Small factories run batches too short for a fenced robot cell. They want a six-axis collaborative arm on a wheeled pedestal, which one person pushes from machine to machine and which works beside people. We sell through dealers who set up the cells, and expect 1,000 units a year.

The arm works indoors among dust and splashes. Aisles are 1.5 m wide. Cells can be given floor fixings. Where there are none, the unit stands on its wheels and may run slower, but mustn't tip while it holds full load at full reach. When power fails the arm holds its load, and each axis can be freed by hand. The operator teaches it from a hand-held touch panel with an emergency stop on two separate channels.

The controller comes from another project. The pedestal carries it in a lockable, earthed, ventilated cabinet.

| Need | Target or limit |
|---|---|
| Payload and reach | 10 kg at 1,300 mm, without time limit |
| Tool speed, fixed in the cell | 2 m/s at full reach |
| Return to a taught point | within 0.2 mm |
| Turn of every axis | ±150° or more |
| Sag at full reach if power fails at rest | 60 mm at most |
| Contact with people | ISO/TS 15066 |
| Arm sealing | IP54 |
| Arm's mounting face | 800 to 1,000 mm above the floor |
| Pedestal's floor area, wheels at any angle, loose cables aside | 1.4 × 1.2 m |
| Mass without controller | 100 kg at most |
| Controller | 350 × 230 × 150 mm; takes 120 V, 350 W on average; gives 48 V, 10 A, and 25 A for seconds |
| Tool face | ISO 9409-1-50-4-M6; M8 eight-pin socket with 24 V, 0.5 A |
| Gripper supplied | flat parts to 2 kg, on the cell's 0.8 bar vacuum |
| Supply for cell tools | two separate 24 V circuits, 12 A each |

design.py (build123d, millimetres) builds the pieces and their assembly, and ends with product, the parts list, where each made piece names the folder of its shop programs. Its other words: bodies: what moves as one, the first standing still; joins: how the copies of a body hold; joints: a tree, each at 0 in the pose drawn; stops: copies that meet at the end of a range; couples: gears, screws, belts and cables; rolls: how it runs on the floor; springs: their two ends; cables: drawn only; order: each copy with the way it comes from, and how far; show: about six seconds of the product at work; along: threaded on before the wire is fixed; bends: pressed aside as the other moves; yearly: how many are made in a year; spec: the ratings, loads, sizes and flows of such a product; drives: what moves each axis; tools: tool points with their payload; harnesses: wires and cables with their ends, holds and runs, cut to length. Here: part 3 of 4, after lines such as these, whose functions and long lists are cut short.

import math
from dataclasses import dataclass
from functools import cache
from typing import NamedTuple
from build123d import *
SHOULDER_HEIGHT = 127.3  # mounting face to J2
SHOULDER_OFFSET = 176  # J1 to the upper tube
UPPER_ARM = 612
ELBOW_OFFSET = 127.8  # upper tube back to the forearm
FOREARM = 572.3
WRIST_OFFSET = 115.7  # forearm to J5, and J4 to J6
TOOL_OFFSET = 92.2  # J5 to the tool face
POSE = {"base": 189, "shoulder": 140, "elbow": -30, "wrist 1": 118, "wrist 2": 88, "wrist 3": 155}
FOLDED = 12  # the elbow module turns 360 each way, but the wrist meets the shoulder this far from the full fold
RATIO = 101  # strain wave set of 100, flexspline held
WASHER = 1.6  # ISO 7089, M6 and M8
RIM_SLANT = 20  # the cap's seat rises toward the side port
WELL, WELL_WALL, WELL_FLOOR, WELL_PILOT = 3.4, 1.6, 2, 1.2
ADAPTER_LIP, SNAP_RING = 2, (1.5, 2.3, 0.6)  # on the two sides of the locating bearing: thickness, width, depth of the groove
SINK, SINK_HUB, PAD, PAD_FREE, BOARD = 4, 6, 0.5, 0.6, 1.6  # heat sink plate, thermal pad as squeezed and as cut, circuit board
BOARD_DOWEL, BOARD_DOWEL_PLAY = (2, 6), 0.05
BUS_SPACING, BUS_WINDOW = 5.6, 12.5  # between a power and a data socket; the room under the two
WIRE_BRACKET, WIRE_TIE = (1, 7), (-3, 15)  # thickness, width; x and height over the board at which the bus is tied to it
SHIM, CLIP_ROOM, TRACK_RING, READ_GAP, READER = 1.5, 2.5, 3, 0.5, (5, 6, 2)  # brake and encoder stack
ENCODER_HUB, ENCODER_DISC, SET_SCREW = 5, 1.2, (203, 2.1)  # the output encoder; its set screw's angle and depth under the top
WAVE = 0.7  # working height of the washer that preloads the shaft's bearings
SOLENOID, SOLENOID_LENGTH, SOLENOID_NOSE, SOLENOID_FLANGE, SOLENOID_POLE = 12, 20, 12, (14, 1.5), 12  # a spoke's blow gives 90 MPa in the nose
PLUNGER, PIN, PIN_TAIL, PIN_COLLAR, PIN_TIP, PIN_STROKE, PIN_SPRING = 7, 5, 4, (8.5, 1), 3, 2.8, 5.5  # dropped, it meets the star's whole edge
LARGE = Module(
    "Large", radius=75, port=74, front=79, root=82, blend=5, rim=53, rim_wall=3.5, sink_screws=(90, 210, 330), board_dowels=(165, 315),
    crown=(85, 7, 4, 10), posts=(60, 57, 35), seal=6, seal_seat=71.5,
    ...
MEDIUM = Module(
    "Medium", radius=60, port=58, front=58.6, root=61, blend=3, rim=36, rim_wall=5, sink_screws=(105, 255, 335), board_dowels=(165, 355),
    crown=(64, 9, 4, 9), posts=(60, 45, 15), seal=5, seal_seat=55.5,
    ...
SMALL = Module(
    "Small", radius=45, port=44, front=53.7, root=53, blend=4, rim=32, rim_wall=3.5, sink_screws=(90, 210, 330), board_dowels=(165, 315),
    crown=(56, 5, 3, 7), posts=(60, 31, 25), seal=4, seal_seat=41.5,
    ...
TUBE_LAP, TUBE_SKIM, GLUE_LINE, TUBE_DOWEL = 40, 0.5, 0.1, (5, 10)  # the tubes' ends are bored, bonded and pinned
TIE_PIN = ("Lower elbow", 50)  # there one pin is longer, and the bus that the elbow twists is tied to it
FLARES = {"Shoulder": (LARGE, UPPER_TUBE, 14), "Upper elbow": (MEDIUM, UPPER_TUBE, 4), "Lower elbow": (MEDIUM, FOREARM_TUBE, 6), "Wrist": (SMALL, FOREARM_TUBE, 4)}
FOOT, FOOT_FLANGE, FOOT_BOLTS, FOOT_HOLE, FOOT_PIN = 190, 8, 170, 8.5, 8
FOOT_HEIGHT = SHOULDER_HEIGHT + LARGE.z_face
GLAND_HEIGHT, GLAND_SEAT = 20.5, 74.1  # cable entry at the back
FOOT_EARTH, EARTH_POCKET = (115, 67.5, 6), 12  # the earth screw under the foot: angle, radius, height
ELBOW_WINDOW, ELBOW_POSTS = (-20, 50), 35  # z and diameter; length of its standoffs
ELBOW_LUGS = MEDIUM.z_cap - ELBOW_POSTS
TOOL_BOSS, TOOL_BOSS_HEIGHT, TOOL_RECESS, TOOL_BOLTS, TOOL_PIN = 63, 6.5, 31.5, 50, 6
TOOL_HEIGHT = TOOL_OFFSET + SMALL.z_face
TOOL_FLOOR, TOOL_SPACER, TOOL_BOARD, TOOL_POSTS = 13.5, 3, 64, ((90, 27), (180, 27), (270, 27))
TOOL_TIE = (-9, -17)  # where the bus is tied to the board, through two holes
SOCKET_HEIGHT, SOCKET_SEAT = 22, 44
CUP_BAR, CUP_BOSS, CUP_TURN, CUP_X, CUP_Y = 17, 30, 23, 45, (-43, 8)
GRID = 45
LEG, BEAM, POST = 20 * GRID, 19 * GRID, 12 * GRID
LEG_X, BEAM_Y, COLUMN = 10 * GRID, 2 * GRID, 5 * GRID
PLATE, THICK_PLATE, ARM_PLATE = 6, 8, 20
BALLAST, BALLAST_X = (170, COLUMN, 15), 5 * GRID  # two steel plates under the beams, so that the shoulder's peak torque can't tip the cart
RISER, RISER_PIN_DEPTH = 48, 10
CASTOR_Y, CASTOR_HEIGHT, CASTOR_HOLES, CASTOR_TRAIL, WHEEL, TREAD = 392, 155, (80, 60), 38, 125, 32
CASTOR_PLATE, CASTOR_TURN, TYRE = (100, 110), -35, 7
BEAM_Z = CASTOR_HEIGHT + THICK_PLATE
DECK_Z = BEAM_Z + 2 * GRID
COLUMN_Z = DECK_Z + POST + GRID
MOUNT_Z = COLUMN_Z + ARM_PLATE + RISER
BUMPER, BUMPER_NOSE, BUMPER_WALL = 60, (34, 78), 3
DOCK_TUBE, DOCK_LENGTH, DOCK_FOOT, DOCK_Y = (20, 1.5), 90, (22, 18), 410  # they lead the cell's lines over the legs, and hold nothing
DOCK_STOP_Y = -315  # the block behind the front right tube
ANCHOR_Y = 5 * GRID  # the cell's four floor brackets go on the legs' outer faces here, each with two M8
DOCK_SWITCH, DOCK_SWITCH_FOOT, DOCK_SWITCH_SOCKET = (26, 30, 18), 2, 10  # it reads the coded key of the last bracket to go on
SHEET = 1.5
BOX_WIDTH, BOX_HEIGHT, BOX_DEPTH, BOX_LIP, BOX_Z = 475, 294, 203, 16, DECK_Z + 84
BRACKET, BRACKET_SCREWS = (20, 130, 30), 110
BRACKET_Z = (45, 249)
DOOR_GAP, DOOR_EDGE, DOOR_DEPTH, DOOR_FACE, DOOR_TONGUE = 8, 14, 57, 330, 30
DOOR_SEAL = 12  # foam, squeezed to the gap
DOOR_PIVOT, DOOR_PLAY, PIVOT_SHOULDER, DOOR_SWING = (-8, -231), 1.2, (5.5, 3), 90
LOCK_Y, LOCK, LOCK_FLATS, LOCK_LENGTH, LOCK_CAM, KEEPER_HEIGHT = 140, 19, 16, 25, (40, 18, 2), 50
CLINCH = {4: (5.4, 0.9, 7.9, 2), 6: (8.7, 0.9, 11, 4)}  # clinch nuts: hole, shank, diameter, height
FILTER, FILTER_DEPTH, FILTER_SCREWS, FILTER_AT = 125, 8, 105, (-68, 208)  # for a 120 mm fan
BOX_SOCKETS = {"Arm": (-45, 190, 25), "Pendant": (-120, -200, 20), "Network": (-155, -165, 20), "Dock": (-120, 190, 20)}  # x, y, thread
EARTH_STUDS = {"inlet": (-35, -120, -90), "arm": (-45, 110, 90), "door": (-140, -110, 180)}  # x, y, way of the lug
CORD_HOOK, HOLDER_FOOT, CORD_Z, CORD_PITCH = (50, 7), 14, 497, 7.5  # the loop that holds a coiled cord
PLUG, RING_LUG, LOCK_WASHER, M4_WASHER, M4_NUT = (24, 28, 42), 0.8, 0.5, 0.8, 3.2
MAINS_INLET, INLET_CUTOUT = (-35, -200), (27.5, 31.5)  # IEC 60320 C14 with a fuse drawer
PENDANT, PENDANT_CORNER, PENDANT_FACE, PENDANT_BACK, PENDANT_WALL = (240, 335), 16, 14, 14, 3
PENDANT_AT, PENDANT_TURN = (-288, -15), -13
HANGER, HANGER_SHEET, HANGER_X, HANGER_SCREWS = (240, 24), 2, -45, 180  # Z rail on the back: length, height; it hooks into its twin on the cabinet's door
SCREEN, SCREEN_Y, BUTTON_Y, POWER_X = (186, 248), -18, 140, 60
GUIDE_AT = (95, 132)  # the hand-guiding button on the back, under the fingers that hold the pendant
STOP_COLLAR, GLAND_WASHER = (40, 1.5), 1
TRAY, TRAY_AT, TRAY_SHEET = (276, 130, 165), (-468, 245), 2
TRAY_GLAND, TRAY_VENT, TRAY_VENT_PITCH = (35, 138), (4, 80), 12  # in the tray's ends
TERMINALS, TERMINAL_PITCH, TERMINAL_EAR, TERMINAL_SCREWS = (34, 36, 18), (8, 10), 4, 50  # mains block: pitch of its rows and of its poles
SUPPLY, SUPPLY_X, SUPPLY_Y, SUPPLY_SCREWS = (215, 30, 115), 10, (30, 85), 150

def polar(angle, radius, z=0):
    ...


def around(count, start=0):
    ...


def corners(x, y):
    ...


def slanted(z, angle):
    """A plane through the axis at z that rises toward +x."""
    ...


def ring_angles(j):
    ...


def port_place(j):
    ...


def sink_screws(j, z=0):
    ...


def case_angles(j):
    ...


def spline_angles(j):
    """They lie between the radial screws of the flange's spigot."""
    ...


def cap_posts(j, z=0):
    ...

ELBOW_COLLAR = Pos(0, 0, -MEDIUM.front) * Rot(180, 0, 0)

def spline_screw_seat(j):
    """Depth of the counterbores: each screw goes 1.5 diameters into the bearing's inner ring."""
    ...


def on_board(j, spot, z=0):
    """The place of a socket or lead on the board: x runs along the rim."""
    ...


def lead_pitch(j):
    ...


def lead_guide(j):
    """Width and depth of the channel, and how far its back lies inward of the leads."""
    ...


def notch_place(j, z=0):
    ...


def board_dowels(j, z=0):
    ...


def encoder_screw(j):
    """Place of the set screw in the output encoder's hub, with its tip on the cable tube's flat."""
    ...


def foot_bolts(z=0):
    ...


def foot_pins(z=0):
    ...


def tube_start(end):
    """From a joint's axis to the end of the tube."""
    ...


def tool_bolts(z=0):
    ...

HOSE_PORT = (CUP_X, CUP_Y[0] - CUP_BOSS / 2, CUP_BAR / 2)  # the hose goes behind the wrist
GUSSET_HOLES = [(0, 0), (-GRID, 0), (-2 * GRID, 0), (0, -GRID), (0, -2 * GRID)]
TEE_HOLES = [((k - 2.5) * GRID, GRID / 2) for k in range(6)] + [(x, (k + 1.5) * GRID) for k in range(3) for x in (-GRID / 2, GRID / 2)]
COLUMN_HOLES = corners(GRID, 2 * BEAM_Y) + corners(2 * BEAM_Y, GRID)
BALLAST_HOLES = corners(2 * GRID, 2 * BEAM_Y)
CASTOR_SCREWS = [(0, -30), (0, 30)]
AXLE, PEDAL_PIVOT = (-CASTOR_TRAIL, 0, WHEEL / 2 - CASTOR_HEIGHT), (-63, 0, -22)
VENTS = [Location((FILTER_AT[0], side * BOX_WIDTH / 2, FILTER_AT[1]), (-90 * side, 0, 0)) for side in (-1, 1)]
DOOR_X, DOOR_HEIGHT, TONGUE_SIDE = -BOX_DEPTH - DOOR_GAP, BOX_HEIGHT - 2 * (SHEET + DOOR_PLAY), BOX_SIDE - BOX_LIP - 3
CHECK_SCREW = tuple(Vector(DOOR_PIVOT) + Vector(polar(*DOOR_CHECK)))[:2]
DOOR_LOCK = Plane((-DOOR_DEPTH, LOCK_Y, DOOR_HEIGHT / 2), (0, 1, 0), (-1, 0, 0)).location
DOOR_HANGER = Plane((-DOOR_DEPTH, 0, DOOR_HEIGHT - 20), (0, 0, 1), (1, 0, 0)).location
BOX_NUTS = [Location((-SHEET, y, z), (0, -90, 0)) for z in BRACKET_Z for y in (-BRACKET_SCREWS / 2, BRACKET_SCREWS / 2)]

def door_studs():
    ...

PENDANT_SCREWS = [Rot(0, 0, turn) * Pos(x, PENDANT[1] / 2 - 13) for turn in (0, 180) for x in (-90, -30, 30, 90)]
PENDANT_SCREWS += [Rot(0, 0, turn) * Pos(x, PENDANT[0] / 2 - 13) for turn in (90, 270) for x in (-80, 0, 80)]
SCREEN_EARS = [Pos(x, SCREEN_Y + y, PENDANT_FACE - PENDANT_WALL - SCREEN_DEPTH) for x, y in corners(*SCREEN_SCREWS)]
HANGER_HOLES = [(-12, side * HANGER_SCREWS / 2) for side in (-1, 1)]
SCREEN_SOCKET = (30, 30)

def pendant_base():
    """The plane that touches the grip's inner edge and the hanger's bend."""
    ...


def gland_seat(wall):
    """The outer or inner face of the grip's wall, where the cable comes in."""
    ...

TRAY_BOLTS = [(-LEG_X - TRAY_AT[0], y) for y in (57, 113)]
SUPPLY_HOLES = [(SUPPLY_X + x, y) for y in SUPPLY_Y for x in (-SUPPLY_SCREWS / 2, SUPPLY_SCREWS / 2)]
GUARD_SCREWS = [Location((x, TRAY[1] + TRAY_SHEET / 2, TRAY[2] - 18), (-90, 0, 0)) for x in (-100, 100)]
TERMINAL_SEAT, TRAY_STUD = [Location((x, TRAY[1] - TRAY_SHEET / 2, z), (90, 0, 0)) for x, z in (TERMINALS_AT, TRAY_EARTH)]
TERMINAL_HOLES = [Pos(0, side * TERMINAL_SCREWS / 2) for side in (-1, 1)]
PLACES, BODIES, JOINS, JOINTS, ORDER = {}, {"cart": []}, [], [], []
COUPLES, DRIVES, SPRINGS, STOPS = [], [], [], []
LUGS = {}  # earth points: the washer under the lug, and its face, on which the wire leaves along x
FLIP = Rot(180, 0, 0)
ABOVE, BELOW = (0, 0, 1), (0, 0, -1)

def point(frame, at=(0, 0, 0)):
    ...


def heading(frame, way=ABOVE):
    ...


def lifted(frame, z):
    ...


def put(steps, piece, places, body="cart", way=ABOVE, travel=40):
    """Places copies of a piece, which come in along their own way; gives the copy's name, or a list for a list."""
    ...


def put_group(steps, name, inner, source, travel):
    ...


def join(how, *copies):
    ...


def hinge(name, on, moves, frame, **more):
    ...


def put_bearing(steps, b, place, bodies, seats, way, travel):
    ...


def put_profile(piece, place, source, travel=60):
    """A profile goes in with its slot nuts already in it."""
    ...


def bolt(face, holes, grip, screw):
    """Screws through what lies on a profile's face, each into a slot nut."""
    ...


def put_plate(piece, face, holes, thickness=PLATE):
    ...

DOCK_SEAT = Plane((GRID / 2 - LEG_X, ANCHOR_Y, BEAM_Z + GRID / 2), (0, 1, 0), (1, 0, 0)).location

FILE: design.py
def build_cart():
    middle = BEAM_Z + GRID
    legs = [Plane((x, -LEG / 2, middle), (0, 0, 1), (0, 1, 0)).location for x in (-LEG_X, LEG_X)]
    put_profile("Leg", legs[0], ABOVE)
    for y in (-BEAM_Y, BEAM_Y):
        put_profile("Beam", Plane((-BEAM / 2, y, middle), (0, 0, 1), (1, 0, 0)).location, (1, 0, 0))
    put_profile("Leg", legs[1], (1, 0, 0))
    for (x, y), turn in zip(corners(2 * LEG_X, 2 * BEAM_Y), (90, 180, 0, 270)):
        put_plate("Slotted gusset" if turn == 270 else "Gusset", Pos(x, y, DECK_Z) * Rot(0, 0, turn), GUSSET_HOLES)
        put_plate("Gusset", Pos(x, y, BEAM_Z) * Rot(0, 0, turn + 90) * FLIP, GUSSET_HOLES)
    under = Pos(0, 0, BEAM_Z) * FLIP
    put_plate("Floor plate", under, COLUMN_HOLES[:4], THICK_PLATE)
    for x in (-BALLAST_X, BALLAST_X):
        put(ORDER, "Ballast plate", under * Pos(x, 0, 0))
        bolt(under * Pos(x, 0, 0), BALLAST_HOLES, BALLAST[2], "Button screw M8x25")
    for turn in around(4):
        side = Rot(0, 0, turn)
        face = side * Pos(0, -COLUMN / 2, 0) * Rot(90, 0, 0)
        if turn % 180:
            put_profile("Side post", side * Pos(0, -BEAM_Y, BEAM_Z), ABOVE, 100)
            put(ORDER, "Button screw M8x25", [side * under * Pos(x, BEAM_Y, THICK_PLATE) for x in (-GRID / 2, GRID / 2)])
        else:
            put_profile("Front post", side * Pos(0, -BEAM_Y, DECK_Z), ABOVE)
            put_plate("Tee plate", face * Pos(0, BEAM_Z), TEE_HOLES)
        put_profile("Top block", side * Pos(-GRID, -BEAM_Y, COLUMN_Z - GRID / 2) * Rot(0, 90, 0), ABOVE)
        put_plate("Post plate", face * Pos(0, COLUMN_Z - GRID), corners(GRID, GRID))
    put_plate("Arm plate", Pos(0, 0, COLUMN_Z), COLUMN_HOLES, THICK_PLATE)
    for end in [place for leg in legs for place in (leg * FLIP, lifted(leg, LEG))]:
        put(ORDER, "Bumper", end)
        for piece, z in (("Washer M8", BUMPER_WALL), ("Button screw M8x20", BUMPER_WALL + WASHER)):
            put(ORDER, piece, [end * Pos(x, 0, z) for x in (-GRID / 2, GRID / 2)], travel=85)
    for x, y in ((-LEG_X, -DOCK_Y), (LEG_X, -DOCK_Y), (LEG_X, DOCK_Y)):
        face = Pos(x, y, DECK_Z) * Rot(0, 0, 180 * (y < 0))
        put(ORDER, "Docking spacer", face)
        put(ORDER, "Docking tube", face * Pos(0, 15, DOCK_FOOT[1] + DOCK_TUBE[0] / 2) * Rot(90, 0, 0), way=(0, 1, 0))
        bolt(face, [(0, 0)], DOCK_FOOT[1] + DOCK_TUBE[1], "Button screw M8x30")
    block = Pos(LEG_X, DOCK_STOP_Y, DECK_Z)
    put(ORDER, "Docking spacer", block)
    bolt(block, [(0, 0)], DOCK_FOOT[1], "Button screw M8x30")
    pair = [(-GRID / 2, 0), (GRID / 2, 0)]
    for x, y in corners(2 * LEG_X + GRID, 2 * ANCHOR_Y):  # short screws keep the anchors' nuts in place between cells
        face = Plane((x, y, middle), ABOVE, (x, 0, 0)).location
        put(ORDER, "Washer M8", [face * Pos(at) for at in pair])
        bolt(face, pair, WASHER, "Button screw M8x12")
    put(ORDER, "Dock switch", DOCK_SEAT)
    bolt(DOCK_SEAT, pair, DOCK_SWITCH_FOOT, "Button screw M8x12")
    for k, (x, y) in enumerate(corners(2 * LEG_X, 2 * CASTOR_Y), 1):
        face, top = Pos(x, y, BEAM_Z) * FLIP, Pos(x, y, CASTOR_HEIGHT)
        put(ORDER, "Castor plate", face)
        bolt(face, CASTOR_SCREWS, THICK_PLATE - 0.04, "Countersunk screw M8x20")
        fork = top * Rot(0, 0, CASTOR_TURN)
        axle = fork * Location(AXLE, (-90, 0, 0))
        castor = [put([], "Castor top", top), put([], "Castor fork", fork, f"fork {k}"), put([], "Castor pedal", fork, f"pedal {k}")]
        castor += [put([], f"Castor {part}", axle, f"wheel {k}") for part in ("wheel", "tyre")]
        ORDER.append({"put": castor, "from": BELOW, "travel": 30})
        for u, v in corners(*CASTOR_HOLES):
            put(ORDER, "Nut M8", top * Pos(u, v, -3) * FLIP, way=(u / abs(u), 0, 0), travel=25)
        put(ORDER, "Button screw M8x20", [top * Pos(*at, THICK_PLATE) for at in corners(*CASTOR_HOLES)])
        hinge(f"swivel {k}", "cart", f"fork {k}", top)
        hinge(f"wheel {k}", f"fork {k}", f"wheel {k}", axle)
        hinge(f"pedal {k}", f"fork {k}", f"pedal {k}", fork * Location(PEDAL_PIVOT, (90, 0, 0)), range=[0, 15], holds_by=castor[1:3])
    join("press", "Arm plate-1", *put(ORDER, "Dowel 8x20", [Pos(at) for at in foot_pins(MOUNT_Z - RISER - 12)]))
    riser = put(ORDER, "Riser", Pos(0, 0, MOUNT_Z - RISER))
    join("press", riser, *put(ORDER, "Dowel 8x20", [Pos(at) for at in foot_pins(MOUNT_Z - 12)]))


BOX = Pos(-COLUMN / 2 - BRACKET[0], 0, BOX_Z)
PENDANT_PLACE = Pos(*PENDANT_AT, BOX_Z + BOX_HEIGHT + SHEET) * Rot(0, 0, PENDANT_TURN) * pendant_base().location.inverse()
PENDANT_INLET = PENDANT_PLACE * gland_seat(PENDANT_WALL)
PENDANT_OUTLET = lifted(PENDANT_INLET, PENDANT_WALL + 0.85 * GLAND_WASHER)
TRAY_PLACE = Pos(*TRAY_AT, DECK_Z)
TRAY_GLANDS = [TRAY_PLACE * Location((side * TRAY[0] / 2, *TRAY_GLAND), (0, 90 * side, 0)) for side in (-1, 1)]
CORD_HOLDER = Pos(GRID / 2, -COLUMN / 2, CORD_Z + HOLDER_FOOT + CORD_HOOK[1] / 2) * Rot(90, 0, 0)
COIL_HOLDER = Pos(-LEG_X, GRID, DECK_Z)
MAINS_PLUG = Pos(2.5 * GRID, -BEAM_Y, DECK_Z + PLUG[0] / 2) * Rot(0, -90, 0)


def put_earth_stud(steps, name, face, body="cart", sheet=SHEET):
    """A stud for one lug on a sheet's inner face: the first washer bites through the coat, the second into the lug."""
    put(steps, "Button screw M4x12", lifted(face, -sheet) * FLIP, body)
    for z, lug in ((0, 0), (LOCK_WASHER + M4_NUT, RING_LUG)):
        LUGS[name] = put(steps, "Lock washer", lifted(face, z), body, travel=20), lifted(face, z + LOCK_WASHER)
        put(steps, "Nut M4", lifted(face, z + LOCK_WASHER + lug), body, travel=20)


def put_hanger(steps, face, wall, body="cart"):
    holes = [face * Pos(at) for at in HANGER_HOLES]
    put(steps, "Pendant hanger", face, body, BELOW)
    put(steps, "Button screw M4x12", [lifted(at, -HANGER_SHEET) * FLIP for at in holes], body)
    for piece, z in (("Washer M4", wall), ("Nut M4", wall + M4_WASHER)):
        put(steps, piece, [lifted(at, z) for at in holes], body, travel=20)


def build_door(cabinet, front):
    steps, skin_place = [], lifted(front, DOOR_PLAY + SHEET)
    door = put(steps, "Door", skin_place, "door")
    sill = put(steps, "Door sill", lifted(front, DOOR_PLAY), "door", BELOW)
    head = put(steps, "Door end", lifted(skin_place, DOOR_HEIGHT), "door")
    join("weld", door, sill, head)
    for plate, seat in ((sill, Pos(*DOOR_PIVOT)), (head, Pos(*DOOR_PIVOT, DOOR_HEIGHT) * FLIP)):
        join("press", plate, put(steps, "Clinch nut M4", skin_place * seat, "door"))
    earth, *others = [skin_place * lifted(stud, -SHEET) * FLIP for stud in door_studs()]
    put_earth_stud(steps, "door skin", earth, "door")
    put(steps, "Button screw M4x6", [lifted(face, -SHEET) * FLIP for face in others], "door")
    put(steps, "Nut M4", others, "door", travel=20)
    put_hanger(steps, skin_place * DOOR_HANGER, SHEET, "door")
    place = skin_place * DOOR_LOCK
    lock = put(steps, "Door lock", place, "door")
    put(steps, "Lock nut", lifted(place, -SHEET) * FLIP, "door")
    cam = put([], "Lock cam", place, "lock cam")
    hinge("door lock", "door", "lock cam", place, range=[0, 90], holds_by=[lock, cam])
    hinge("door", "cart", "door", front * Pos(*DOOR_PIVOT), range=[0, DOOR_SWING], after={"door lock": 90}, holds_by=[cam, "Door keeper-1"])
    put_group(cabinet, "door", steps, (-1, 0, 0), 110)
    x, _, z = (BOX * VENTS[1]).position - lifted(place, -LOCK_LENGTH / 2).position
    cabinet.append({"put": [cam], "path": [[x, 0, 0], [0, 0, z], [0, BOX_WIDTH / 2, 0]]})  # reached through the open vent


def build_cabinet():
    box, front = [], BOX * Pos(DOOR_X, 0, 0)
    shell = put(box, "Box shell", BOX)
    join("press", shell, *put(box, "Clinch nut M6", [BOX * at for at in BOX_NUTS]))
    filter_screws = [BOX * vent * Pos(*at) for vent in VENTS for at in corners(FILTER_SCREWS, FILTER_SCREWS)]
    join("press", shell, *put(box, "Clinch nut M4", [lifted(at, -SHEET) * FLIP for at in filter_screws]))
    join("weld", shell, put(box, "Door keeper", lifted(front, (BOX_HEIGHT - KEEPER_HEIGHT) / 2), way=(1, 0, 0)))
    floor = put(box, "Box floor", lifted(BOX, -SHEET), way=BELOW)
    join("weld", shell, floor, put(box, "Box top", lifted(BOX, BOX_HEIGHT)))  # MIG stitches, ground flush; open edges of cabinet and door brushed to a break of 0.3
    check = front * Pos(*CHECK_SCREW, -SHEET) * FLIP
    join("press", floor, put(box, "Clinch nut M4", check))
    for name, (x, y, turn) in EARTH_STUDS.items():
        put_earth_stud(box, name, BOX * Pos(x, y) * Rot(0, 0, turn))
    for name, (x, y, d) in BOX_SOCKETS.items():
        put(box, f"{name} socket", BOX * Pos(x, y, -SHEET) * FLIP)
        put(box, "Arm socket nut" if name == "Arm" else "Socket nut", BOX * Pos(x, y))
    join("snap", put(box, "Mains inlet", BOX * Pos(*MAINS_INLET, -SHEET) * FLIP), floor)
    join("glue", shell, *put(box, "Door seal", [BOX * Pos(-BOX_DEPTH - DOOR_SEAL / 2, side * (BOX_WIDTH - DOOR_SEAL) / 2, SHEET + DOOR_PLAY) for side in (-1, 1)], way=(-1, 0, 0)))
    for plate, z in ((floor, DOOR_SEAL / 2), ("Box top-1", BOX_HEIGHT - DOOR_SEAL / 2)):
        join("glue", plate, put(box, "Sill seal", front * Pos(DOOR_TONGUE + DOOR_GAP - DOOR_SEAL / 2, TONGUE_SIDE, z) * Rot(90, 0, 0), way=(-1, 0, 0), travel=90))
    build_door(box, front)
    pivots = [front * Pos(*DOOR_PIVOT) * FLIP, front * Pos(*DOOR_PIVOT, BOX_HEIGHT)]
    for pivot, side in zip(pivots, (1, -1)):
        put(box, "Pivot washer", lifted(pivot, -DOOR_PLAY), way=(0, side, 0), travel=20)
        put(box, "Pivot screw", lifted(pivot, PIVOT_SHOULDER[1] - DOOR_PLAY), "door")
    STOPS.append({"joint": "door", "at": DOOR_SWING, "between": ["Door sill-1", put(box, "Button screw M4x8", lifted(check, CLINCH[4][3]))]})
    put(box, "Filter", [BOX * vent for vent in VENTS])
    put(box, "Button screw M4x12", [lifted(at, FILTER_DEPTH) for at in filter_screws])

    for z in BRACKET_Z:
        rail = Plane((-COLUMN / 2, 0, BOX_Z + z), (0, 1, 0), (-1, 0, 0)).location
        join("press", put_plate("Box bracket", rail, [(-GRID / 2, 0), (GRID / 2, 0)], THICK_PLATE), put(ORDER, "Dowel 8x20", lifted(rail, BRACKET[0] - 12)))
    put_group(ORDER, "control box", box, (-1, 0, 0), 60)
    for piece, z in (("Washer M6", 0), ("Cap screw M6x30", WASHER)):
        put(ORDER, piece, [lifted(BOX * at * FLIP, SHEET + BRACKET[0] + z) for at in BOX_NUTS])


def build_controls():
    for piece, place in (("Cord holder", CORD_HOLDER), ("Coil holder", COIL_HOLDER)):
        put(ORDER, piece, place)
        bolt(place, [(0, 0)], 2, "Button screw M8x12")
    join("rests", put(ORDER, "Mains plug", MAINS_PLUG, way=(1, 0, 0)), "Beam-1")  # it is tucked into the hank

    pendant, lid, face = [], [], lifted(PENDANT_PLACE, PENDANT_FACE)
    back = put(pendant, "Pendant back", PENDANT_PLACE)
    put(pendant, "Gland washer", lifted(PENDANT_OUTLET, -GLAND_WASHER))
    put(pendant, "Pendant gland", PENDANT_OUTLET, travel=20)
    put(pendant, "Gland nut", PENDANT_INLET * FLIP, travel=12)
    guiding = PENDANT_PLACE * Pos(*GUIDE_AT, -PENDANT_BACK)
    put(pendant, "Guiding button", guiding * FLIP)
    put(pendant, "Button nut", lifted(guiding, PENDANT_WALL))
    put_hanger(pendant, PENDANT_PLACE * Pos(HANGER_X, 0, -PENDANT_BACK), PENDANT_WALL)
    put(lid, "Pendant face", PENDANT_PLACE)
    put(lid, "Touch screen", face * Pos(0, SCREEN_Y, -PENDANT_WALL), way=BELOW)
    put(lid, "Tapping screw", [PENDANT_PLACE * at * FLIP for at in SCREEN_EARS])
    put(lid, "Stop collar", face * Pos(0, BUTTON_Y))
    for button, x, z in (("Emergency stop", 0, STOP_COLLAR[1]), ("Power button", POWER_X, 0)):
        put(lid, button, face * Pos(x, BUTTON_Y, z))
        put(lid, "Button nut", face * Pos(x, BUTTON_Y, -PENDANT_WALL) * FLIP)
    put_group(pendant, "pendant face", lid, heading(PENDANT_PLACE), 60)
    put(pendant, "Tapping screw", [lifted(PENDANT_PLACE * at, -PENDANT_WALL) * FLIP for at in PENDANT_SCREWS])
    put_group(ORDER, "pendant", pendant, ABOVE, 60)
    join("rests", "Box top-1", back, "Pendant hanger-2")

    unit = []
    tray = put(unit, "Supply tray", TRAY_PLACE)
    join("press", tray, *put(unit, "Clinch nut M4", [lifted(TRAY_PLACE * at, -TRAY_SHEET) * FLIP for at in GUARD_SCREWS]))
    for x, way in ((-TRAY[0] / 2, BELOW), (TRAY[0] / 2 - TRAY_SHEET, ABOVE)):
        join("weld", tray, put(unit, "Tray end", TRAY_PLACE * Plane.YZ.offset(x).location, way=way))  # TIG stitches
    put_earth_stud(unit, "tray", TRAY_PLACE * TRAY_STUD * Rot(0, 0, 90), sheet=TRAY_SHEET)
    seat = TRAY_PLACE * TERMINAL_SEAT
    put(unit, "Terminal block", seat)
    put(unit, "Button screw M4x12", [lifted(seat * at, -TRAY_SHEET) * FLIP for at in TERMINAL_HOLES])
    put(unit, "Nut M4", [lifted(seat * at, TERMINAL_EAR) for at in TERMINAL_HOLES], travel=20)
    put(unit, "Tray gland", TRAY_GLANDS)
    put(unit, "Gland nut", [lifted(at, -TRAY_SHEET) * FLIP for at in TRAY_GLANDS])
    put(unit, "Auxiliary supply", [TRAY_PLACE * Pos(SUPPLY_X, y, TRAY_SHEET) for y in SUPPLY_Y], travel=170)
    put(unit, "Button screw M4x6", [TRAY_PLACE * Pos(*at) * FLIP for at in SUPPLY_HOLES])
    put_group(ORDER, "auxiliary unit", unit, ABOVE, 60)
    bolt(TRAY_PLACE, TRAY_BOLTS, TRAY_SHEET, "Button screw M8x12")
    put(ORDER, "Supply guard", TRAY_PLACE, travel=170)
    put(ORDER, "Button screw M4x8", [lifted(TRAY_PLACE * at, TRAY_SHEET) for at in GUARD_SCREWS])


def radial(frame, angle, radius, z):
    """A place that looks outward from a frame's axis."""
    return frame * Rot(0, 0, angle) * Plane((radius, 0, z), (0, 1, 0), (1, 0, 0)).location


def put_spigot_dowels(steps, j, root, flange, body):
    c, (d, length, proud) = j.coupling, j.coupling.dowel
    join("press", flange, *put(steps, f"Dowel {d}x{length}", [radial(root, a, c.spigot + proud - length, c.width / 2) for a in j.coupling.dowel_angles], body, travel=20))

def build_joint(name, j, frame, root, case, output):
    """One joint module, built aside; case and output are the bodies of its housing and of its flange, which goes into the collar at root."""
    size, g, s, rotor, pin_body, star_body = j.name, j.gear, j.shaft, f"{name} rotor", f"{name} brake pin", f"{name} brake star"
    turned = lifted(root, -j.z_face)
    steps, spindle, flange_steps = [], [], []
    housing = put(steps, f"{size} housing", frame, case)
    stator = put(steps, f"{size} stator", lifted(frame, j.z_stator), case, BELOW, 2 * j.front)
    join("glue", stator, housing)

    shaft = put(spindle, f"{size} motor shaft", lifted(frame, j.z_shaft), rotor)
    middle = put_bearing(spindle, s.middle, lifted(frame, j.z_middle), (rotor, case), (shaft, None), ABOVE, 70)
    adapter = put(spindle, f"{size} adapter plate", lifted(frame, j.z_shoulder) * FLIP, case, BELOW, 70)
    join("press", middle[1], adapter)
    join("snap", put(spindle, f"{size} snap ring", lifted(frame, j.z_middle - SNAP_RING[0]), case, BELOW, 60), adapter)
    hub = put(spindle, f"{size} rotor hub", lifted(frame, j.z_hub), rotor, ABOVE, 60)
    magnets = put(spindle, f"{size} rotor", lifted(frame, j.z_stator - 2), rotor, ABOVE, 60)
    join("press", hub, shaft)
    join("glue", magnets, hub)
    put_group(steps, f"{name} spindle", spindle, heading(frame, BELOW), 2 * j.front)

    gear = lifted(frame, j.z_spline)
    unit = [put([], f"{size} {part}", gear, case) for part in ("flexspline", "output bearing outer")]
    unit += [put([], f"{size} {part}", lifted(turned, j.z_spline), output) for part in ("output bearing inner", "circular spline")]
    reducer = [{"put": unit}]
    put(reducer, f"{size} brim O ring", lifted(frame, j.z_adapter - 0.4), case, travel=10)  # greased into its groove
    put_group(steps, f"{name} reducer", reducer, heading(frame, BELOW), j.front)
    put(steps, f"Cap screw M{g.thread}x{g.outer_screw}", [gear * Pos(polar(a, g.outer_bolts, g.spline_width + 1)) * FLIP for a in case_angles(j)], case, travel=j.front)
    # The oval cam enters at the flexspline's toothed mouth, while a mandrel backs the shaft from the open rear and turns it slowly.
    cam = put(steps, f"{size} wave generator", gear, rotor, BELOW, 30)
    join("press", cam, shaft)
    put_bearing(steps, s.front, lifted(frame, j.z_shaft), (rotor, output), (shaft, None), BELOW, 20)
    put(steps, f"{size} spline O ring", lifted(gear, 0.4), output, BELOW, 20)
    flange = put(flange_steps, f"{size} output flange", root, output)
    tube = put(flange_steps, f"{size} cable tube", lifted(frame, j.z_tube) * Rot(0, 0, SET_SCREW[0]), output)
    join("press", flange, tube)
    put(flange_steps, f"{size} wave washer", lifted(frame, j.z_shaft - WAVE), output, travel=2 * j.front)
    put_group(steps, f"{name} flange", flange_steps, heading(frame, BELOW), 2 * j.front)
    put(steps, f"Cap screw M{g.thread}x{g.spline_screw}", [root * Pos(polar(a, g.spline_bolts, spline_screw_seat(j))) * FLIP for a in spline_angles(j)], output, travel=50)
    join("press", put(steps, f"{size} output seal", lifted(frame, -j.front), case, BELOW, 25), housing)
    put_spigot_dowels(steps, j, root, flange, output)

    join("glue", put(steps, f"{size} lead guide", frame * on_board(j, "leads", j.z_stop + j.motor.overhang) * Pos(0, lead_guide(j)[2]) * Rot(0, 0, 180), case, travel=70), stator)
    put(steps, f"{size} disc spring", lifted(frame, j.z_disc), rotor, travel=70)
    thrust = put(steps, f"{size} brake shim", lifted(frame, j.z_star - SHIM), rotor, travel=70)
    star = put(steps, f"{size} brake star", lifted(frame, j.z_star) * Rot(0, 0, j.spots["solenoid"][0]), star_body, travel=70)
    put(steps, f"{size} brake shim", lifted(frame, j.z_clip - SHIM), rotor, travel=70)
    join("snap", put(steps, f"{size} circlip", lifted(frame, j.z_clip), rotor, travel=70), shaft)
    join("glue", put(steps, f"{size} motor encoder ring", lifted(frame, j.z_track), rotor, travel=70), shaft)

    sink = put(steps, f"{size} heat sink", lifted(frame, j.z_sink), case, travel=70)
    put(steps, "Cap screw M3x10", [frame * Pos(at) for at in sink_screws(j, j.z_sink + SINK)], case, travel=70)
    put_bearing(steps, s.tube, lifted(frame, j.z_sink + SINK - s.tube.width), (output, case), (None, sink), ABOVE, 70)
    brake = frame * on_board(j, "solenoid", j.z_sink + SINK)
    brake_steps = []
    solenoid = put(brake_steps, "Brake solenoid", brake, case)
    spring = put(brake_steps, "Brake spring", lifted(brake, -SINK - PIN_SPRING), case, BELOW, 15)
    pin = put(brake_steps, "Brake pin", brake, pin_body, BELOW)
    knob = put(brake_steps, "Release knob", lifted(brake, SOLENOID_LENGTH + PIN_STROKE), pin_body, travel=10)
    put_group(steps, f"{name} solenoid", brake_steps, heading(frame), 70)
    join("press", sink, *put(steps, "Dowel 2x6", [frame * Pos(at) for at in board_dowels(j, j.z_top - BOARD_DOWEL[1])], case, travel=70))
    put(steps, f"{size} thermal pad", lifted(frame, j.z_sink + SINK), case, travel=70)
    put(steps, "Washer M3", [frame * Pos(at) for at in cap_posts(j, j.z_sink + SINK)], case, travel=70)
    board_steps = []
    board = put(board_steps, f"{size} drive board", lifted(frame, j.z_board), case)
    join("solder", board, put(board_steps, "Output read head", frame * on_board(j, "reader", j.z_top), case), put(board_steps, "Motor read head", frame * on_board(j, "reader", j.z_board) * FLIP, case))
    put_group(steps, f"{name} board", board_steps, heading(frame), 70)
    encoder = lifted(frame, j.z_sink + SINK) * Rot(0, 0, SET_SCREW[0])
    put(steps, f"{size} output encoder ring", encoder, output, travel=70)
    put(steps, "Set screw M3x4", encoder * encoder_screw(j), output, travel=6)
    bracket = put(steps, f"{size} wire bracket", lifted(frame, j.z_top), case, travel=70)
    put(steps, "Standoff washer", [frame * Pos(at) for at in cap_posts(j, j.z_top)[::2]], case, travel=70)
    posts = put(steps, f"Standoff M3x{j.posts[2]}", [frame * Pos(at) for at in cap_posts(j, j.z_cap - j.posts[2])], case, travel=70)

    on_output = output == LINKS[list(POSE).index(name)]  # base and shoulder turn their own housings
    hinge(name, *((output, case) if on_output else (case, output)), frame, range=RANGES[name])
    hinge(rotor, case, rotor, frame)
    hinge(f"{name} brake slip", rotor, star_body, frame, holds_by=[thrust, star])  # only a crash against the pin turns it
    JOINTS.append({"name": f"{name} brake", "type": "slide", "on": case, "moves": pin_body, "at": point(brake), "axis": heading(frame, BELOW), "range": [0, PIN_STROKE], "holds_by": [solenoid, pin]})
    STOPS.extend({"joint": f"{name} brake", "at": at, "between": [moving, solenoid]} for at, moving in ((0, pin), (PIN_STROKE, knob)))
    SPRINGS.append({"copy": spring, "from": [case, point(brake, (0, 0, -SINK))], "to": [pin_body, point(brake, (0, 0, -SINK - PIN_SPRING))]})
    COUPLES.append({"follows": rotor, "drive": name, "ratio": -RATIO if on_output else RATIO, "between": [cam, unit[0 if on_output else -1]], "unit": True})
    DRIVES.append({"joint": name, "by": [stator, magnets], **RATINGS[j], "brake": True})
    return steps, {"module": j, "frame": frame, "board": board, "stator": stator, "solenoid": solenoid, "posts": posts, "sink": sink, "bracket": bracket, "case": case}


def close_coupling(j, root, body):
    """The screw ring of a collar, and the slide ring and band over it."""
    c = j.coupling
    put(ORDER, f"Hex screw M{c.screw[0]}x{c.screw[1]}", [radial(root, a, c.flat, c.width / 2) for a in ring_angles(j)], body, travel=c.screw[1] + 1)
    halves = put(ORDER, f"{j.name} slide ring", [root * Rot(0, 0, a) for a in (0, 180)], body, (0, 1, 0), j.port + 5)
    band = put([], f"{j.name} band", lifted(root, c.band[0]), body)
    ORDER.append({"put": [band], "in_place": "opened"})
    join("clamp", band, *halves)  # the stretched band grips by its own tension, with no screw


def close_cap(j, frame, body):
    put(ORDER, f"{j.name} cap gasket", frame * slanted(j.rim, RIM_SLANT).location, body)
    put(ORDER, f"{j.name} cap", frame, body, travel=60)
    put(ORDER, "Button screw M3x8", [frame * Pos(at) for at in cap_posts(j, j.z_cap + WELL_FLOOR)], body)


LINKS = ["cart", "shoulder link", "upper arm", "forearm", "first wrist link", "second wrist link", "tool"]
RANGES = {name: [-360, 360] for name in POSE}
RANGES["elbow"] = [POSE["elbow"] + FOLDED, POSE["elbow"] + 360 - FOLDED]
# Full load at full reach asks 250 N m of the shoulder and 113 of the elbow. Without end, the high-torque gears bear 281, 140 and 51 N m,
# and the motors give 304, 134 and 53 through them at 70 %. Rated torque takes 15, 10.6 and 3.6 A, peak 18, 12 and 5.
RATINGS = {LARGE: {"rated": 275, "peak": 330, "speed": 120}, MEDIUM: {"rated": 130, "peak": 150, "speed": 180}, SMALL: {"rated": 40, "peak": 56, "speed": 180}}
MOUNT = Pos(0, 0, MOUNT_Z)
J1 = lifted(MOUNT, SHOULDER_HEIGHT) * Rot(0, 0, POSE["base"])
J2 = J1 * Pos(SHOULDER_OFFSET, 0, 0) * Rot(0, 90, 0) * Rot(0, 0, POSE["shoulder"])
J3 = J2 * Pos(UPPER_ARM, 0, 0) * Rot(0, 0, 180)
ELBOW = lifted(J3, -ELBOW_OFFSET) * FLIP * Rot(0, 0, POSE["elbow"])
J4 = ELBOW * Pos(FOREARM, 0, 0) * Rot(0, 0, 180)
J5 = lifted(J4, -WRIST_OFFSET) * Rot(0, 0, POSE["wrist 1"]) * Rot(0, -90, 0)
J6 = lifted(J5, -WRIST_OFFSET) * Rot(0, 0, POSE["wrist 2"]) * Rot(0, -90, 0)
TOOL = lifted(J6, -TOOL_OFFSET) * Rot(0, 0, POSE["wrist 3"])
FOOT_GLAND = MOUNT * Location((0, GLAND_SEAT, GLAND_HEIGHT), (-90, 0, 0))
TOOL_SOCKET = TOOL * Location((SOCKET_SEAT, 0, SOCKET_HEIGHT), (0, 90, 0))
GRIPPER = lifted(TOOL, -CUP_BAR) * Rot(0, 0, CUP_TURN)
HOSE_FITTING = GRIPPER * Location(HOSE_PORT, (90, 0, 0))
SHOULDER_TIE = J2 * Pos(LARGE.root + 9.5, 0, 0) * Rot(0, -90, 0) * Rot(0, 0, 40)
ELBOW_TIE = lifted(ELBOW, -MEDIUM.front - MEDIUM.coupling.width / 2) * Rot(0, 0, 180)
FOREARM_TIE = ELBOW * Pos(281, 0, 0) * Rot(0, -90, 0)
UNITS = {}


def mount_joint(name, j, frame, root, case, output, way):
    steps, UNITS[name] = build_joint(name, j, frame, root, case, output)
    put_group(ORDER, f"{name} joint", steps, heading(frame, way), 30)


def mount_tube(piece, frame, far, ends, body):
    steps = []
    tube = put(steps, piece, frame * Pos(tube_start(ends[0]), 0, 0) * Rot(0, 90, 0), body)
    for end, at in zip(ends, (frame, far)):
        j, (across, _), flare = FLARES[end]
        root = at * port_place(j)
        flange = put(steps, f"{end} tube flange", root, body, BELOW, TUBE_LAP + 15)
        join("glue", tube, flange)
        for angle, length in zip(around(2), (TIE_PIN[1] if end == TIE_PIN[0] else TUBE_DOWEL[1], TUBE_DOWEL[1])):
            flush = radial(root, angle, across / 2 - 0.1 - length, j.coupling.width + flare + TUBE_LAP / 2)
            join("press", flange, put(steps, f"Dowel {TUBE_DOWEL[0]}x{length}", flush, body, travel=length + 10))
        put_spigot_dowels(steps, j, root, flange, body)
    put_group(ORDER, piece.lower(), steps, heading(frame, (1, 0, 0)), 30)


def build_arm():
    cart, shoulder, upper, fore, first, second, tool = LINKS
    foot = []
    put(foot, "Foot", MOUNT)
    put(foot, "Cable gland", FOOT_GLAND)
    seat = MOUNT * Rot(0, 0, FOOT_EARTH[0]) * Pos(FOOT_EARTH[1], 0, FOOT_EARTH[2]) * Rot(0, 180, 0)
    LUGS["foot"] = put(foot, "Lock washer", seat), lifted(seat, LOCK_WASHER)
    put(foot, "Button screw M4x8", lifted(seat, LOCK_WASHER + RING_LUG))
    put_group(ORDER, "foot", foot, ABOVE, 40)
    put(ORDER, "Cap screw M8x70", [MOUNT * Pos(at) for at in foot_bolts(FOOT_FLANGE)], travel=80)
    mount_joint("base", LARGE, J1, lifted(MOUNT, FOOT_HEIGHT), shoulder, cart, ABOVE)
    close_coupling(LARGE, lifted(MOUNT, FOOT_HEIGHT), cart)
    mount_joint("shoulder", LARGE, J2, J1 * port_place(LARGE), upper, shoulder, ABOVE)
    close_coupling(LARGE, J1 * port_place(LARGE), shoulder)
    mount_tube("Upper tube", J2, J3, ("Shoulder", "Upper elbow"), upper)
    close_coupling(LARGE, J2 * port_place(LARGE), upper)
    mount_joint("elbow", MEDIUM, J3, ELBOW * ELBOW_COLLAR, upper, fore, (-1, 0, 0))
    close_coupling(MEDIUM, J3 * port_place(MEDIUM), upper)
    put(ORDER, "Elbow piece", ELBOW, fore)
    put(ORDER, f"Standoff M3x{ELBOW_POSTS}", [ELBOW * Pos(at) for at in cap_posts(MEDIUM, ELBOW_LUGS)], fore)
    close_coupling(MEDIUM, ELBOW * ELBOW_COLLAR, fore)
    mount_tube("Forearm tube", ELBOW, J4, ("Lower elbow", "Wrist"), fore)
    close_coupling(MEDIUM, ELBOW * port_place(MEDIUM), fore)
    for name, frame, root, case, output in (("wrist 1", J4, J5 * port_place(SMALL), fore, first), ("wrist 2", J5, J6 * port_place(SMALL), first, second), ("wrist 3", J6, lifted(TOOL, TOOL_HEIGHT), second, tool)):
        mount_joint(name, SMALL, frame, root, case, output, (-1, 0, 0))
        close_coupling(SMALL, frame * port_place(SMALL), case)

    end = []
    flange = put(end, "Tool flange", TOOL, tool)
    join("press", flange, put(end, "Dowel 6x14", TOOL * Pos(polar(0, TOOL_BOLTS / 2, -8)), tool, BELOW))
    put(end, "Tool socket", TOOL_SOCKET, tool)
    put(end, "Board spacer", [TOOL * Pos(polar(*at, TOOL_FLOOR)) for at in TOOL_POSTS], tool)
    put(end, "Tool board", lifted(TOOL, TOOL_FLOOR + TOOL_SPACER), tool)
    put(end, "Cap screw M3x10", [TOOL * Pos(polar(*at, TOOL_FLOOR + TOOL_SPACER + BOARD)) for at in TOOL_POSTS], tool)
    put_group(ORDER, "tool end", end, heading(TOOL, BELOW), 30)
    close_coupling(SMALL, lifted(TOOL, TOOL_HEIGHT), tool)
    for unit in UNITS.values():
        j = unit["module"]
        unit["grommet"] = put(ORDER, f"{j.name} bus grommet", unit["frame"] * notch_place(j, j.z_sink), unit["case"], travel=70)
        join("snap", unit["grommet"], unit["sink"])
    for j, frame, body in ((LARGE, J1, shoulder), (LARGE, J2, upper), (MEDIUM, J3, upper), (MEDIUM, ELBOW, fore), (SMALL, J4, fore), (SMALL, J5, first), (SMALL, J6, second)):
        close_cap(j, frame, body)

    put(ORDER, "Cup bar", GRIPPER, tool, BELOW)
    for piece, z in (("Washer M6", -CUP_BAR), ("Cap screw M6x25", -CUP_BAR - WASHER)):
        put(ORDER, piece, [TOOL * Pos(at) * FLIP for at in tool_bolts(z)], tool)
    put(ORDER, "Hose fitting", HOSE_FITTING, tool)
    for y in CUP_Y:
        ORDER.append({"put": [put([], part, GRIPPER * Pos(CUP_X, y), tool) for part in ("Cup fitting", "Suction cup")], "from": heading(TOOL, BELOW), "travel": 20})
    for piece, place, body, on in (("Shoulder tie", SHOULDER_TIE, upper, "Large band-3"), ("Elbow tie", ELBOW_TIE, fore, "Medium band-2"), ("Forearm tie", FOREARM_TIE, fore, "Forearm tube-1")):
        ORDER.append({"put": [put([], piece, place, body)], "in_place": "tied"})
        join("tie", f"{piece}-1", on)


build_cart()
build_cabinet()
build_controls()
build_arm()


# ---------------------------------------------------------------- wiring
HARNESSES = []
MAINS = [("L", "brown"), ("N", "blue"), ("PE", "green-yellow")]
ARCHES = {  # free length and height over the board, from a hold to the power plug and to the data plug
    LARGE: {"port": ((73, 32), (62, 22)), "tube": ((57, 32), (65, 26))},
    MEDIUM: {"port": ((57, 28), (52, 20)), "tube": ((41, 25), (51, 23))},
    SMALL: {"port": ((50, 27), (42, 17)), "tube": ((39, 27), (48, 24))}}
BRAKE_AMPS = 0.8  # the brakes are pulled in one after the other, with 0.5 A, and then pulsed


def led(frame, *places):
    return [point(frame, at) for at in places]


def socket(joint, ref, **more):
    return {"board": UNITS[joint]["board"], "ref": ref, **more}


def outlet(copy, by, frame, z=0, **more):
    return {"on": copy, "by": by, "at": point(frame, (0, 0, z)), "out": heading(frame), "row": heading(frame, (1, 0, 0)), **more}


def harness(name, ends, *runs, **more):
    HARNESSES.append({"name": name, "ends": ends, "runs": runs, **more})


def lug(name, **more):
    washer, face = LUGS[name]
    return {"on": washer, "by": "ring M4", "at": point(face), "out": heading(face, (1, 0, 0)), "row": heading(face), **more}


def out_of_port(joint):
    """From the grommet out of the window."""
    j, frame = UNITS[joint]["module"], UNITS[joint]["frame"]
    return led(frame, (j.radius - 1, j.window[0], j.z_sink - 10))


def round_the_port(joint):
    """A loose turn in the port's hollow, which shares the next joint's twist."""
    j, frame = UNITS[joint]["module"], UNITS[joint]["frame"]
    reach = j.port - 28
    return out_of_port(joint) + led(frame, (j.radius - 1, reach, 0), (j.radius + 3, reach / 2, -reach), (j.radius + 4, -reach / 3, -reach / 2))


def up_the_tube(joint):
    j, frame = UNITS[joint]["module"], UNITS[joint]["frame"]
    return led(frame, (0, 0, j.z_tube + 3), (0, 0, j.z_end - 10))


def bus_end(name, joint, side, **more):
    """A board's power and data plugs, which pass the cable tubes one after the other, with the hold that keeps pull and twist off them; gives ends, hold and runs."""
    unit = UNITS[joint]
    j, frame = unit["module"], unit["frame"]
    if side == "port":
        refs, colour, foot = ("J1", "J5"), "black", notch_place(j).position
        hold = {"by": unit["grommet"], "at": point(frame, foot + (0, 0, j.z_sink + SINK / 2)), "along": heading(frame), "after": unit["grommet"]}
    else:
        refs, colour, foot = ("J2", "J6"), "yellow", Vector(WIRE_TIE[0] + j.notch[2] / 2 + 0.3, 0, 0)
        hold = {"tie": unit["bracket"], "at": point(frame, foot + (0, 0, j.z_top + WIRE_TIE[1])), "along": heading(frame), **more}
    ends, runs = {}, []
    for end, ref, shift, (length, height) in zip((name, f"{name} data"), refs, (-BUS_SPACING / 2, BUS_SPACING / 2), ARCHES[j][side]):
        angle, radius = j.spots[side]
        ends[end] = socket(joint, ref, keyed=f"{colour} housing", **more)
        runs.append([f"{name} hold", length, point(frame, (foot + polar(angle, radius + shift)) / 2 + (0, 0, j.z_top + height)), end])
    return ends, {f"{name} hold": hold}, runs


def bus(name, first, last, size, amps, *runs, after, holds=(), rail="+48V"):
    """48 V, the brakes' own feed and the RS-485 pair from one board to the next."""
    wires = [[rail, "in.2", "out.2", f"AWG{size} silicone red", amps], ["GND", "in.1", "out.1", f"AWG{size} silicone black", amps], ["BRAKES", "in data.3", "out data.3", "AWG24 silicone orange", BRAKE_AMPS]]
    harness(f"{name} bus", first[0] | last[0], *first[2], *runs, *last[2], holds=first[1] | last[1] | dict(holds), after=after, wires=wires + data_pair("in data", "out data"))


def data_pair(start, end, first=1, last=1):
    """The two wires are twisted together, and drawn side by side"""
    return [[net, f"{start}.{first + k}", f"{end}.{last + k}", f"AWG26 silicone {colour}", 0.06] for k, (net, colour) in enumerate((("A", "white"), ("B", "blue")))]


def bonded(end, frame, depth=14):
    """The bundle is bonded to the inside of a tube flange."""
    _, (tube, wall), _ = FLARES[end]
    return {"by": "glue", "on": f"{end} tube flange-1", "at": point(frame, (tube_start(end) + depth, tube / 2 - wall - 6, 0)), "along": heading(frame, (1, 0, 0))}


def wire_joint(name, module, frame, stator, solenoid, posts, **_):
    j = module
    size, amps, arch, length, brake = {LARGE: (14, 15, 36, 70, 26), MEDIUM: (16, 10.6, 25, 47, 23), SMALL: (20, 5, 22, 39, 21)}[j]

    def over(a, b, height):
        return point(frame, (Vector(polar(*j.spots[a])) + Vector(polar(*j.spots[b]))) / 2 + (0, 0, j.z_top + height))

    ends = {"coil": outlet(stator, "lead", frame * on_board(j, "leads", j.z_top + 1), pitch=lead_pitch(j)), "plug": socket(name, "J3")}
    harness(f"{name} motor", ends, ["coil", length, over("leads", "motor", arch), "plug"], after=posts[-1],
            wires=[[net, f"coil.{4 - pin}", f"plug.{pin}", f"AWG{size} silicone {colour}", amps] for pin, (net, colour) in enumerate(zip("UVW", ("red", "white", "black")), 1)])
    ends = {"coil": outlet(solenoid, "lead", radial(frame * on_board(j, "solenoid"), 0, SOLENOID / 2, j.z_sink + SINK + SOLENOID_LENGTH - 3), pitch=2), "plug": socket(name, "J4")}
    harness(f"{name} brake", ends, ["coil", brake, "plug"], after=posts[-1],
            wires=[["BRAKES", "coil.1", "plug.1", "AWG26 silicone orange", 0.5], ["COIL", "coil.2", "plug.2", "AWG26 silicone black", 0.5]])


def wire_arm():
    """Each bus is plugged to one module on the bench or bonded in its arm tube; its free plugs go through the next window or cable tube before that coupling is closed."""
    for name, unit in UNITS.items():
        wire_joint(name, **unit)
    bus("shoulder", bus_end("in", "base", "port"), bus_end("out", "shoulder", "tube", after="@shoulder joint"), 16, 7,
        ["in hold", 306, *round_the_port("base"), *up_the_tube("shoulder"), "out hold"], after=UNITS["base"]["posts"][-1])
    bus("upper arm", bus_end("in", "shoulder", "port", after="@upper tube"), bus_end("out", "elbow", "port", after="@elbow joint"), 16, 5,
        ["in hold", 114, *out_of_port("shoulder"), "low"], {"via": ["low", 413, "high"], "cover": "braid"}, ["high", 75, *out_of_port("elbow"), "out hold"],
        holds={"low": bonded("Shoulder", J2, 26), "high": bonded("Upper elbow", J3)}, after="Upper elbow tube flange-1")
    tied = {"tie": "Dowel 5x50-1", "at": point(ELBOW, (tube_start(TIE_PIN[0]) + TUBE_LAP / 2, 5, -6)), "along": heading(ELBOW), "after": "Dowel 5x50-1"}
    bus("forearm", bus_end("in", "elbow", "tube", after="@forearm tube"), bus_end("out", "wrist 1", "port", after="@wrist 1 joint"), 20, 4,
        ["in hold", 305, *up_the_tube("elbow")[::-1], *led(ELBOW, (10, 2, -28), (50, 5, -22), (85, 5, -26)), "high"],
        {"via": ["high", 420, *led(ELBOW, (110, 5, 12), (160, 0, 12), (400, -25, 2)), "low"], "cover": "braid"}, ["low", 78, *out_of_port("wrist 1"), "out hold"],
        holds={"high": tied, "low": bonded("Wrist", J4)}, after="Wrist tube flange-1", rail="WRIST>+48V")
    for first, last, amps in (("wrist 1", "wrist 2", 3), ("wrist 2", "wrist 3", 2)):
        bus(last, bus_end("in", first, "tube", after=f"@{last} joint"), bus_end("out", last, "port"), 22, amps,
            ["in hold", 175, *up_the_tube(first)[::-1], *round_the_port(last)[::-1], "out hold"], after=UNITS[last]["posts"][-1])
    ends, holds, runs = bus_end("in", "wrist 3", "tube", after="@tool end")
    board = lifted(TOOL, TOOL_FLOOR + TOOL_SPACER + BOARD)
    holds["tie"] = {"tie": "Tool board-1", "at": point(board, (*TOOL_TIE, 2.5)), "along": heading(board, (1, 0, 0))}
    harness("tool bus", {**ends, "out": {"board": "Tool board-1", "ref": "J1", "out": heading(board, (-1, 0, 0))}}, *runs,
            ["in hold", 175, *up_the_tube("wrist 3")[::-1], *led(board, (-3, 14, 7), (-17, 14, 7), (-21, -5, 6)), "tie", 11.5, "out"], holds=holds, after="Tool board-1",
            wires=[["+48V>BUS", "in.2", "out.1", "AWG22 silicone red", 0.4], ["GND", "in.1", "out.2", "AWG22 silicone black", 0.4], *data_pair("in data", "out", last=3)])
    lines = zip(("AI0", "AI1", "DI1", "DI0", "+24V", "DO1", "DO0", "GND"), ("white", "brown", "green", "yellow", "grey", "pink", "blue", "red"))
    harness("tool socket", {"pins": outlet("Tool socket-1", "lead", TOOL_SOCKET * Rot(180, 0, 90), 7, pitch=0.8), "plug": {"board": "Tool board-1", "ref": "J2", "fitted_in_place": True}}, ["pins", 26, "plug"],
            after="Tool board-1", wires=[[net, f"pins.{pin}", f"plug.{pin}", f"AWG28 {colour}", 0.6 if net in ("+24V", "GND") else 0.1] for pin, (net, colour) in enumerate(lines, 1)])


def under_box(name, by, **more):
    return outlet(f"{name} socket-1", by, BOX * Pos(*BOX_SOCKETS[name][:2], -SHEET) * FLIP, 14, **more)


def numbered(cores):
    return [[net, str(pin), str(pin), colour, amps] for pin, (net, colour, amps) in enumerate(cores, 1)]


def coil(holder, seats, along, reach, width, lengths):
    """Holds and way of a coiled cable: each turn leaves its seat in the holder, goes round an oval and comes back to the next seat."""
    holds = {f"turn {k}": {"by": holder, "at": at, "along": along} for k, at in enumerate(seats)}
    way = ["turn 0"]
    for k, length in enumerate(lengths):
        scale = length / lengths[0]
        oval = [(Vector(along) * width * side + Vector(reach) * (1 - back)) * scale / 2 for back, side, _ in (polar(a, 1) for a in around(8)[1:])]
        way += [length, *led(Pos(*seats[k]), *oval), f"turn {k + 1}"]
    return holds, way


def wire_cart():
    entry = MOUNT_Z + GLAND_HEIGHT
    cores = [("+48V", "red", 10), ("GND", "black", 10), ("PE", "green-yellow", 0), ("BRAKES", "orange 0.2 mm2", BRAKE_AMPS), ("A", "white 0.14 mm2", 0.06), ("B", "blue 0.14 mm2", 0.06)]
    ends, holds, runs = bus_end("out", "base", "tube", after="@base joint")
    ends |= {"box": under_box("Arm", "M23 6", after="@foot"), "in": {"by": "strip", "at": [0, GLAND_SEAT - 22, entry], "along": [0, -1, 0]}, "earth": lug("foot")}
    harness("arm cable", ends, ["box", 1020, [-140, 190, 183], [-75, 190, 250], [-30, 215, 600], [0, 215, entry - 70], "gland", 32, "in"], ["in", 48, "earth"],
            ["in", 305, [-25, 25, entry], [-30, -15, entry], [5, -30, entry], [18, -5, entry + 4], *up_the_tube("base"), "out hold"], *runs,
            holds={**holds, "gland": {"by": "Cable gland-1", "at": point(FOOT_GLAND, (0, 0, 10)), "along": [0, -1, 0]}}, after=LUGS["foot"][0],
            wires=[["+48V", "in.1", "out.2", "AWG16 silicone red", 10], ["GND", "in.2", "out.1", "AWG16 silicone black", 10], ["PE", "in.3", "earth.1", "AWG16 silicone green-yellow"],
                   ["BRAKES", "in.4", "out data.3", "AWG24 silicone orange", BRAKE_AMPS], *data_pair("in", "out data", first=5)],
            cables=[{"kind": "6x1.5 screened hybrid cable", "d": 9.8, "from": "box", "to": "in", "cores": numbered(cores)}])

    top, front = BOX_Z + BOX_HEIGHT + SHEET + 7, -BOX_WIDTH / 2 - 16
    loops = [[-130, -45, top + 25]]
    for k, sag in enumerate((572, 528, 510)):  # three turns lie on the cabinet and hang over its front
        y = front - 6 * k
        loops += [[15 * k - 100, -150, top + 12], [15 * k - 100, y, sag + 70], [-185, y - 8, sag], [-270 - 15 * k, y - 8, sag + 24], [-335 - 18 * k, y, top - 12],
                  [-335 - 15 * k, -200, top + 6], [-230, 12 * k - 212, top + 6 * k]]
    screen = [("+12V", "red", 1), ("GND", "black", 1), ("ON", "violet", 0.05), ("VIDEO+", "white", 0.02), ("VIDEO-", "blue", 0.02), ("DATA+", "green", 0.02), ("DATA-", "brown", 0.02)]
    stop = [(net, "yellow", 0.05) for net in ("STOP1A", "STOP1B", "STOP2A", "STOP2B")]  # the two loops go straight to the button
    pins = [f"{end}.{pin}" for end, lines in (("screen", screen), ("stop", stop)) for pin in range(1, len(lines) + 1)]
    ends = {"box": under_box("Pendant", "M17 12", after="@pendant"), "in": {"by": "strip", "at": point(PENDANT_OUTLET, (0, 0, -12)), "along": heading(PENDANT_OUTLET, BELOW)},
            "screen": outlet("Touch screen-1", "JST XH 7", PENDANT_PLACE * Location((SCREEN_SOCKET[0] - 15, SCREEN_SOCKET[1] - 30, -4.5), (90, 0, 0))),
            "stop": outlet("Emergency stop-1", "solder", PENDANT_PLACE * Location((0, BUTTON_Y - 8, -1), (90, 0, 0)), pitch=2)}
    harness("pendant cable", ends, ["in", 22, "gland", 3000, *loops, [-110, -220, top + 22], [-108, front - 40, 560], [-115, front - 20, 400], [-135, front, 250], [-190, -225, 190], "box"],
            ["in", 125, *led(PENDANT_PLACE, (46, 5, -26), (44, -25, -10), (26, -35, -5)), "screen"], ["in", 150, *led(PENDANT_PLACE, (46, 55, -26), (38, 95, -7), (10, 110, -5)), "stop"],
            holds={"gland": {"by": "Pendant gland-1", "at": point(PENDANT_OUTLET, (0, 0, 10)), "along": heading(PENDANT_OUTLET)}}, after="Button nut-1",
            wires=[[net, f"in.{k}", pin, f"0.25 mm2 {colour}", amps] for k, ((net, colour, amps), pin) in enumerate(zip(screen + stop, pins), 1)],
            cables=[{"kind": "11x0.25 black screened cable in twisted pairs", "d": 11, "from": "box", "to": "in", "cores": numbered(screen + stop)}])
    for name, (x, y), port, net, after in (("Guiding button", GUIDE_AT, 18, "GUIDE", "Button nut-1"), ("Power button", (POWER_X, BUTTON_Y), -8, "ON", "Button nut-3")):
        ends = {"switch": outlet(f"{name}-1", "solder", PENDANT_PLACE * Location((x, y - 8, -2.5), (90, 0, 0)), pitch=2),
                "plug": outlet("Touch screen-1", "JST PH 2", PENDANT_PLACE * Location((port, SCREEN_SOCKET[1] + 30, -4.5), (-90, 0, 0)), keyed=f"label {net}")}
        harness(name.lower(), ends, ["switch", 115, "plug"], after=after, wires=[[line, f"switch.{pin}", f"plug.{pin}", "AWG24 grey", 0.05] for pin, line in enumerate((net, "GND"), 1)])
    seats = [point(COIL_HOLDER, (0, -HOLDER_FOOT - 6 - CORD_PITCH * k, 2 + CORD_HOOK[1] / 2)) for k in range(6)]
    holds, way = coil("Coil holder-1", seats, [-1, 0, 0], (-70, -350, 20), 300, (1040, 995, 950, 905, 860))
    harness("network cable", {"box": under_box("Network", "M12 8"), "free": {"by": "open", "at": [-625, -150, DECK_Z + 40], "out": [0.1, 1, 0]}},
            ["box", 520, [-300, -200, 225], [-330, -240, 262], [-345, -150, 275], [-370, -20, 272], *way, 255, "free"], holds=holds, cables=[{"kind": "red Cat6", "d": 7, "from": "box", "to": "free", "amps": 0.1}])
    seats = [point(CORD_HOLDER, (0, -HOLDER_FOOT - CORD_HOOK[1] / 2, 9 + CORD_PITCH * k)) for k in range(6)]
    holds, way = coil("Cord holder-1", seats, [1, 0, 0], (50, -12, -280), 130, (670, 640, 680, 620, 660))
    harness("mains cord", {"box": outlet("Mains inlet-1", "C13", BOX * Pos(*MAINS_INLET, -SHEET) * FLIP, 3), "free": outlet("Mains plug-1", "mould", MAINS_PLUG * FLIP)},
            ["box", 450, [-120, -170, 225], [-58, -145, 270], [-35, -130, 430], *way, 335, [120, -140, 420], [165, -105, 310], "free"], holds=holds, cables=[{"kind": "3x1.5 black flex cable", "d": 7, "from": "box", "to": "free", "amps": 8}])
    harness("dock cable", {"box": under_box("Dock", "M12 4"), "switch": outlet("Dock switch-1", "M12 4", DOCK_SEAT, DOCK_SWITCH[2] + DOCK_SWITCH_SOCKET)}, ["box", 165, "switch"],
            cables=[{"kind": "4x0.34 black cable", "d": 5, "from": "box", "to": "switch", "cores": numbered((("+24V", "brown", 0.05), ("DOCK1", "white", 0.01), ("GND", "blue", 0.05), ("DOCK2", "black", 0.01)))}])
    inlet = outlet("Mains inlet-1", "spade 4.8", BOX * Pos(*MAINS_INLET), 18 - SHEET)
    arm = outlet("Arm socket-1", "solder", BOX * Pos(*BOX_SOCKETS["Arm"][:2]), 14 - SHEET)
    for name, end, length in (("inlet", inlet, 130), ("arm", arm, 120), ("door", lug("door skin"), 230)):
        harness(f"{name} earth", {"far": end, "stud": lug(name)}, ["far", length, "stud"], after="Mains inlet-1", wires=[["PE", "far.1", "stud.1", "1.5 mm2 flex green-yellow"]])
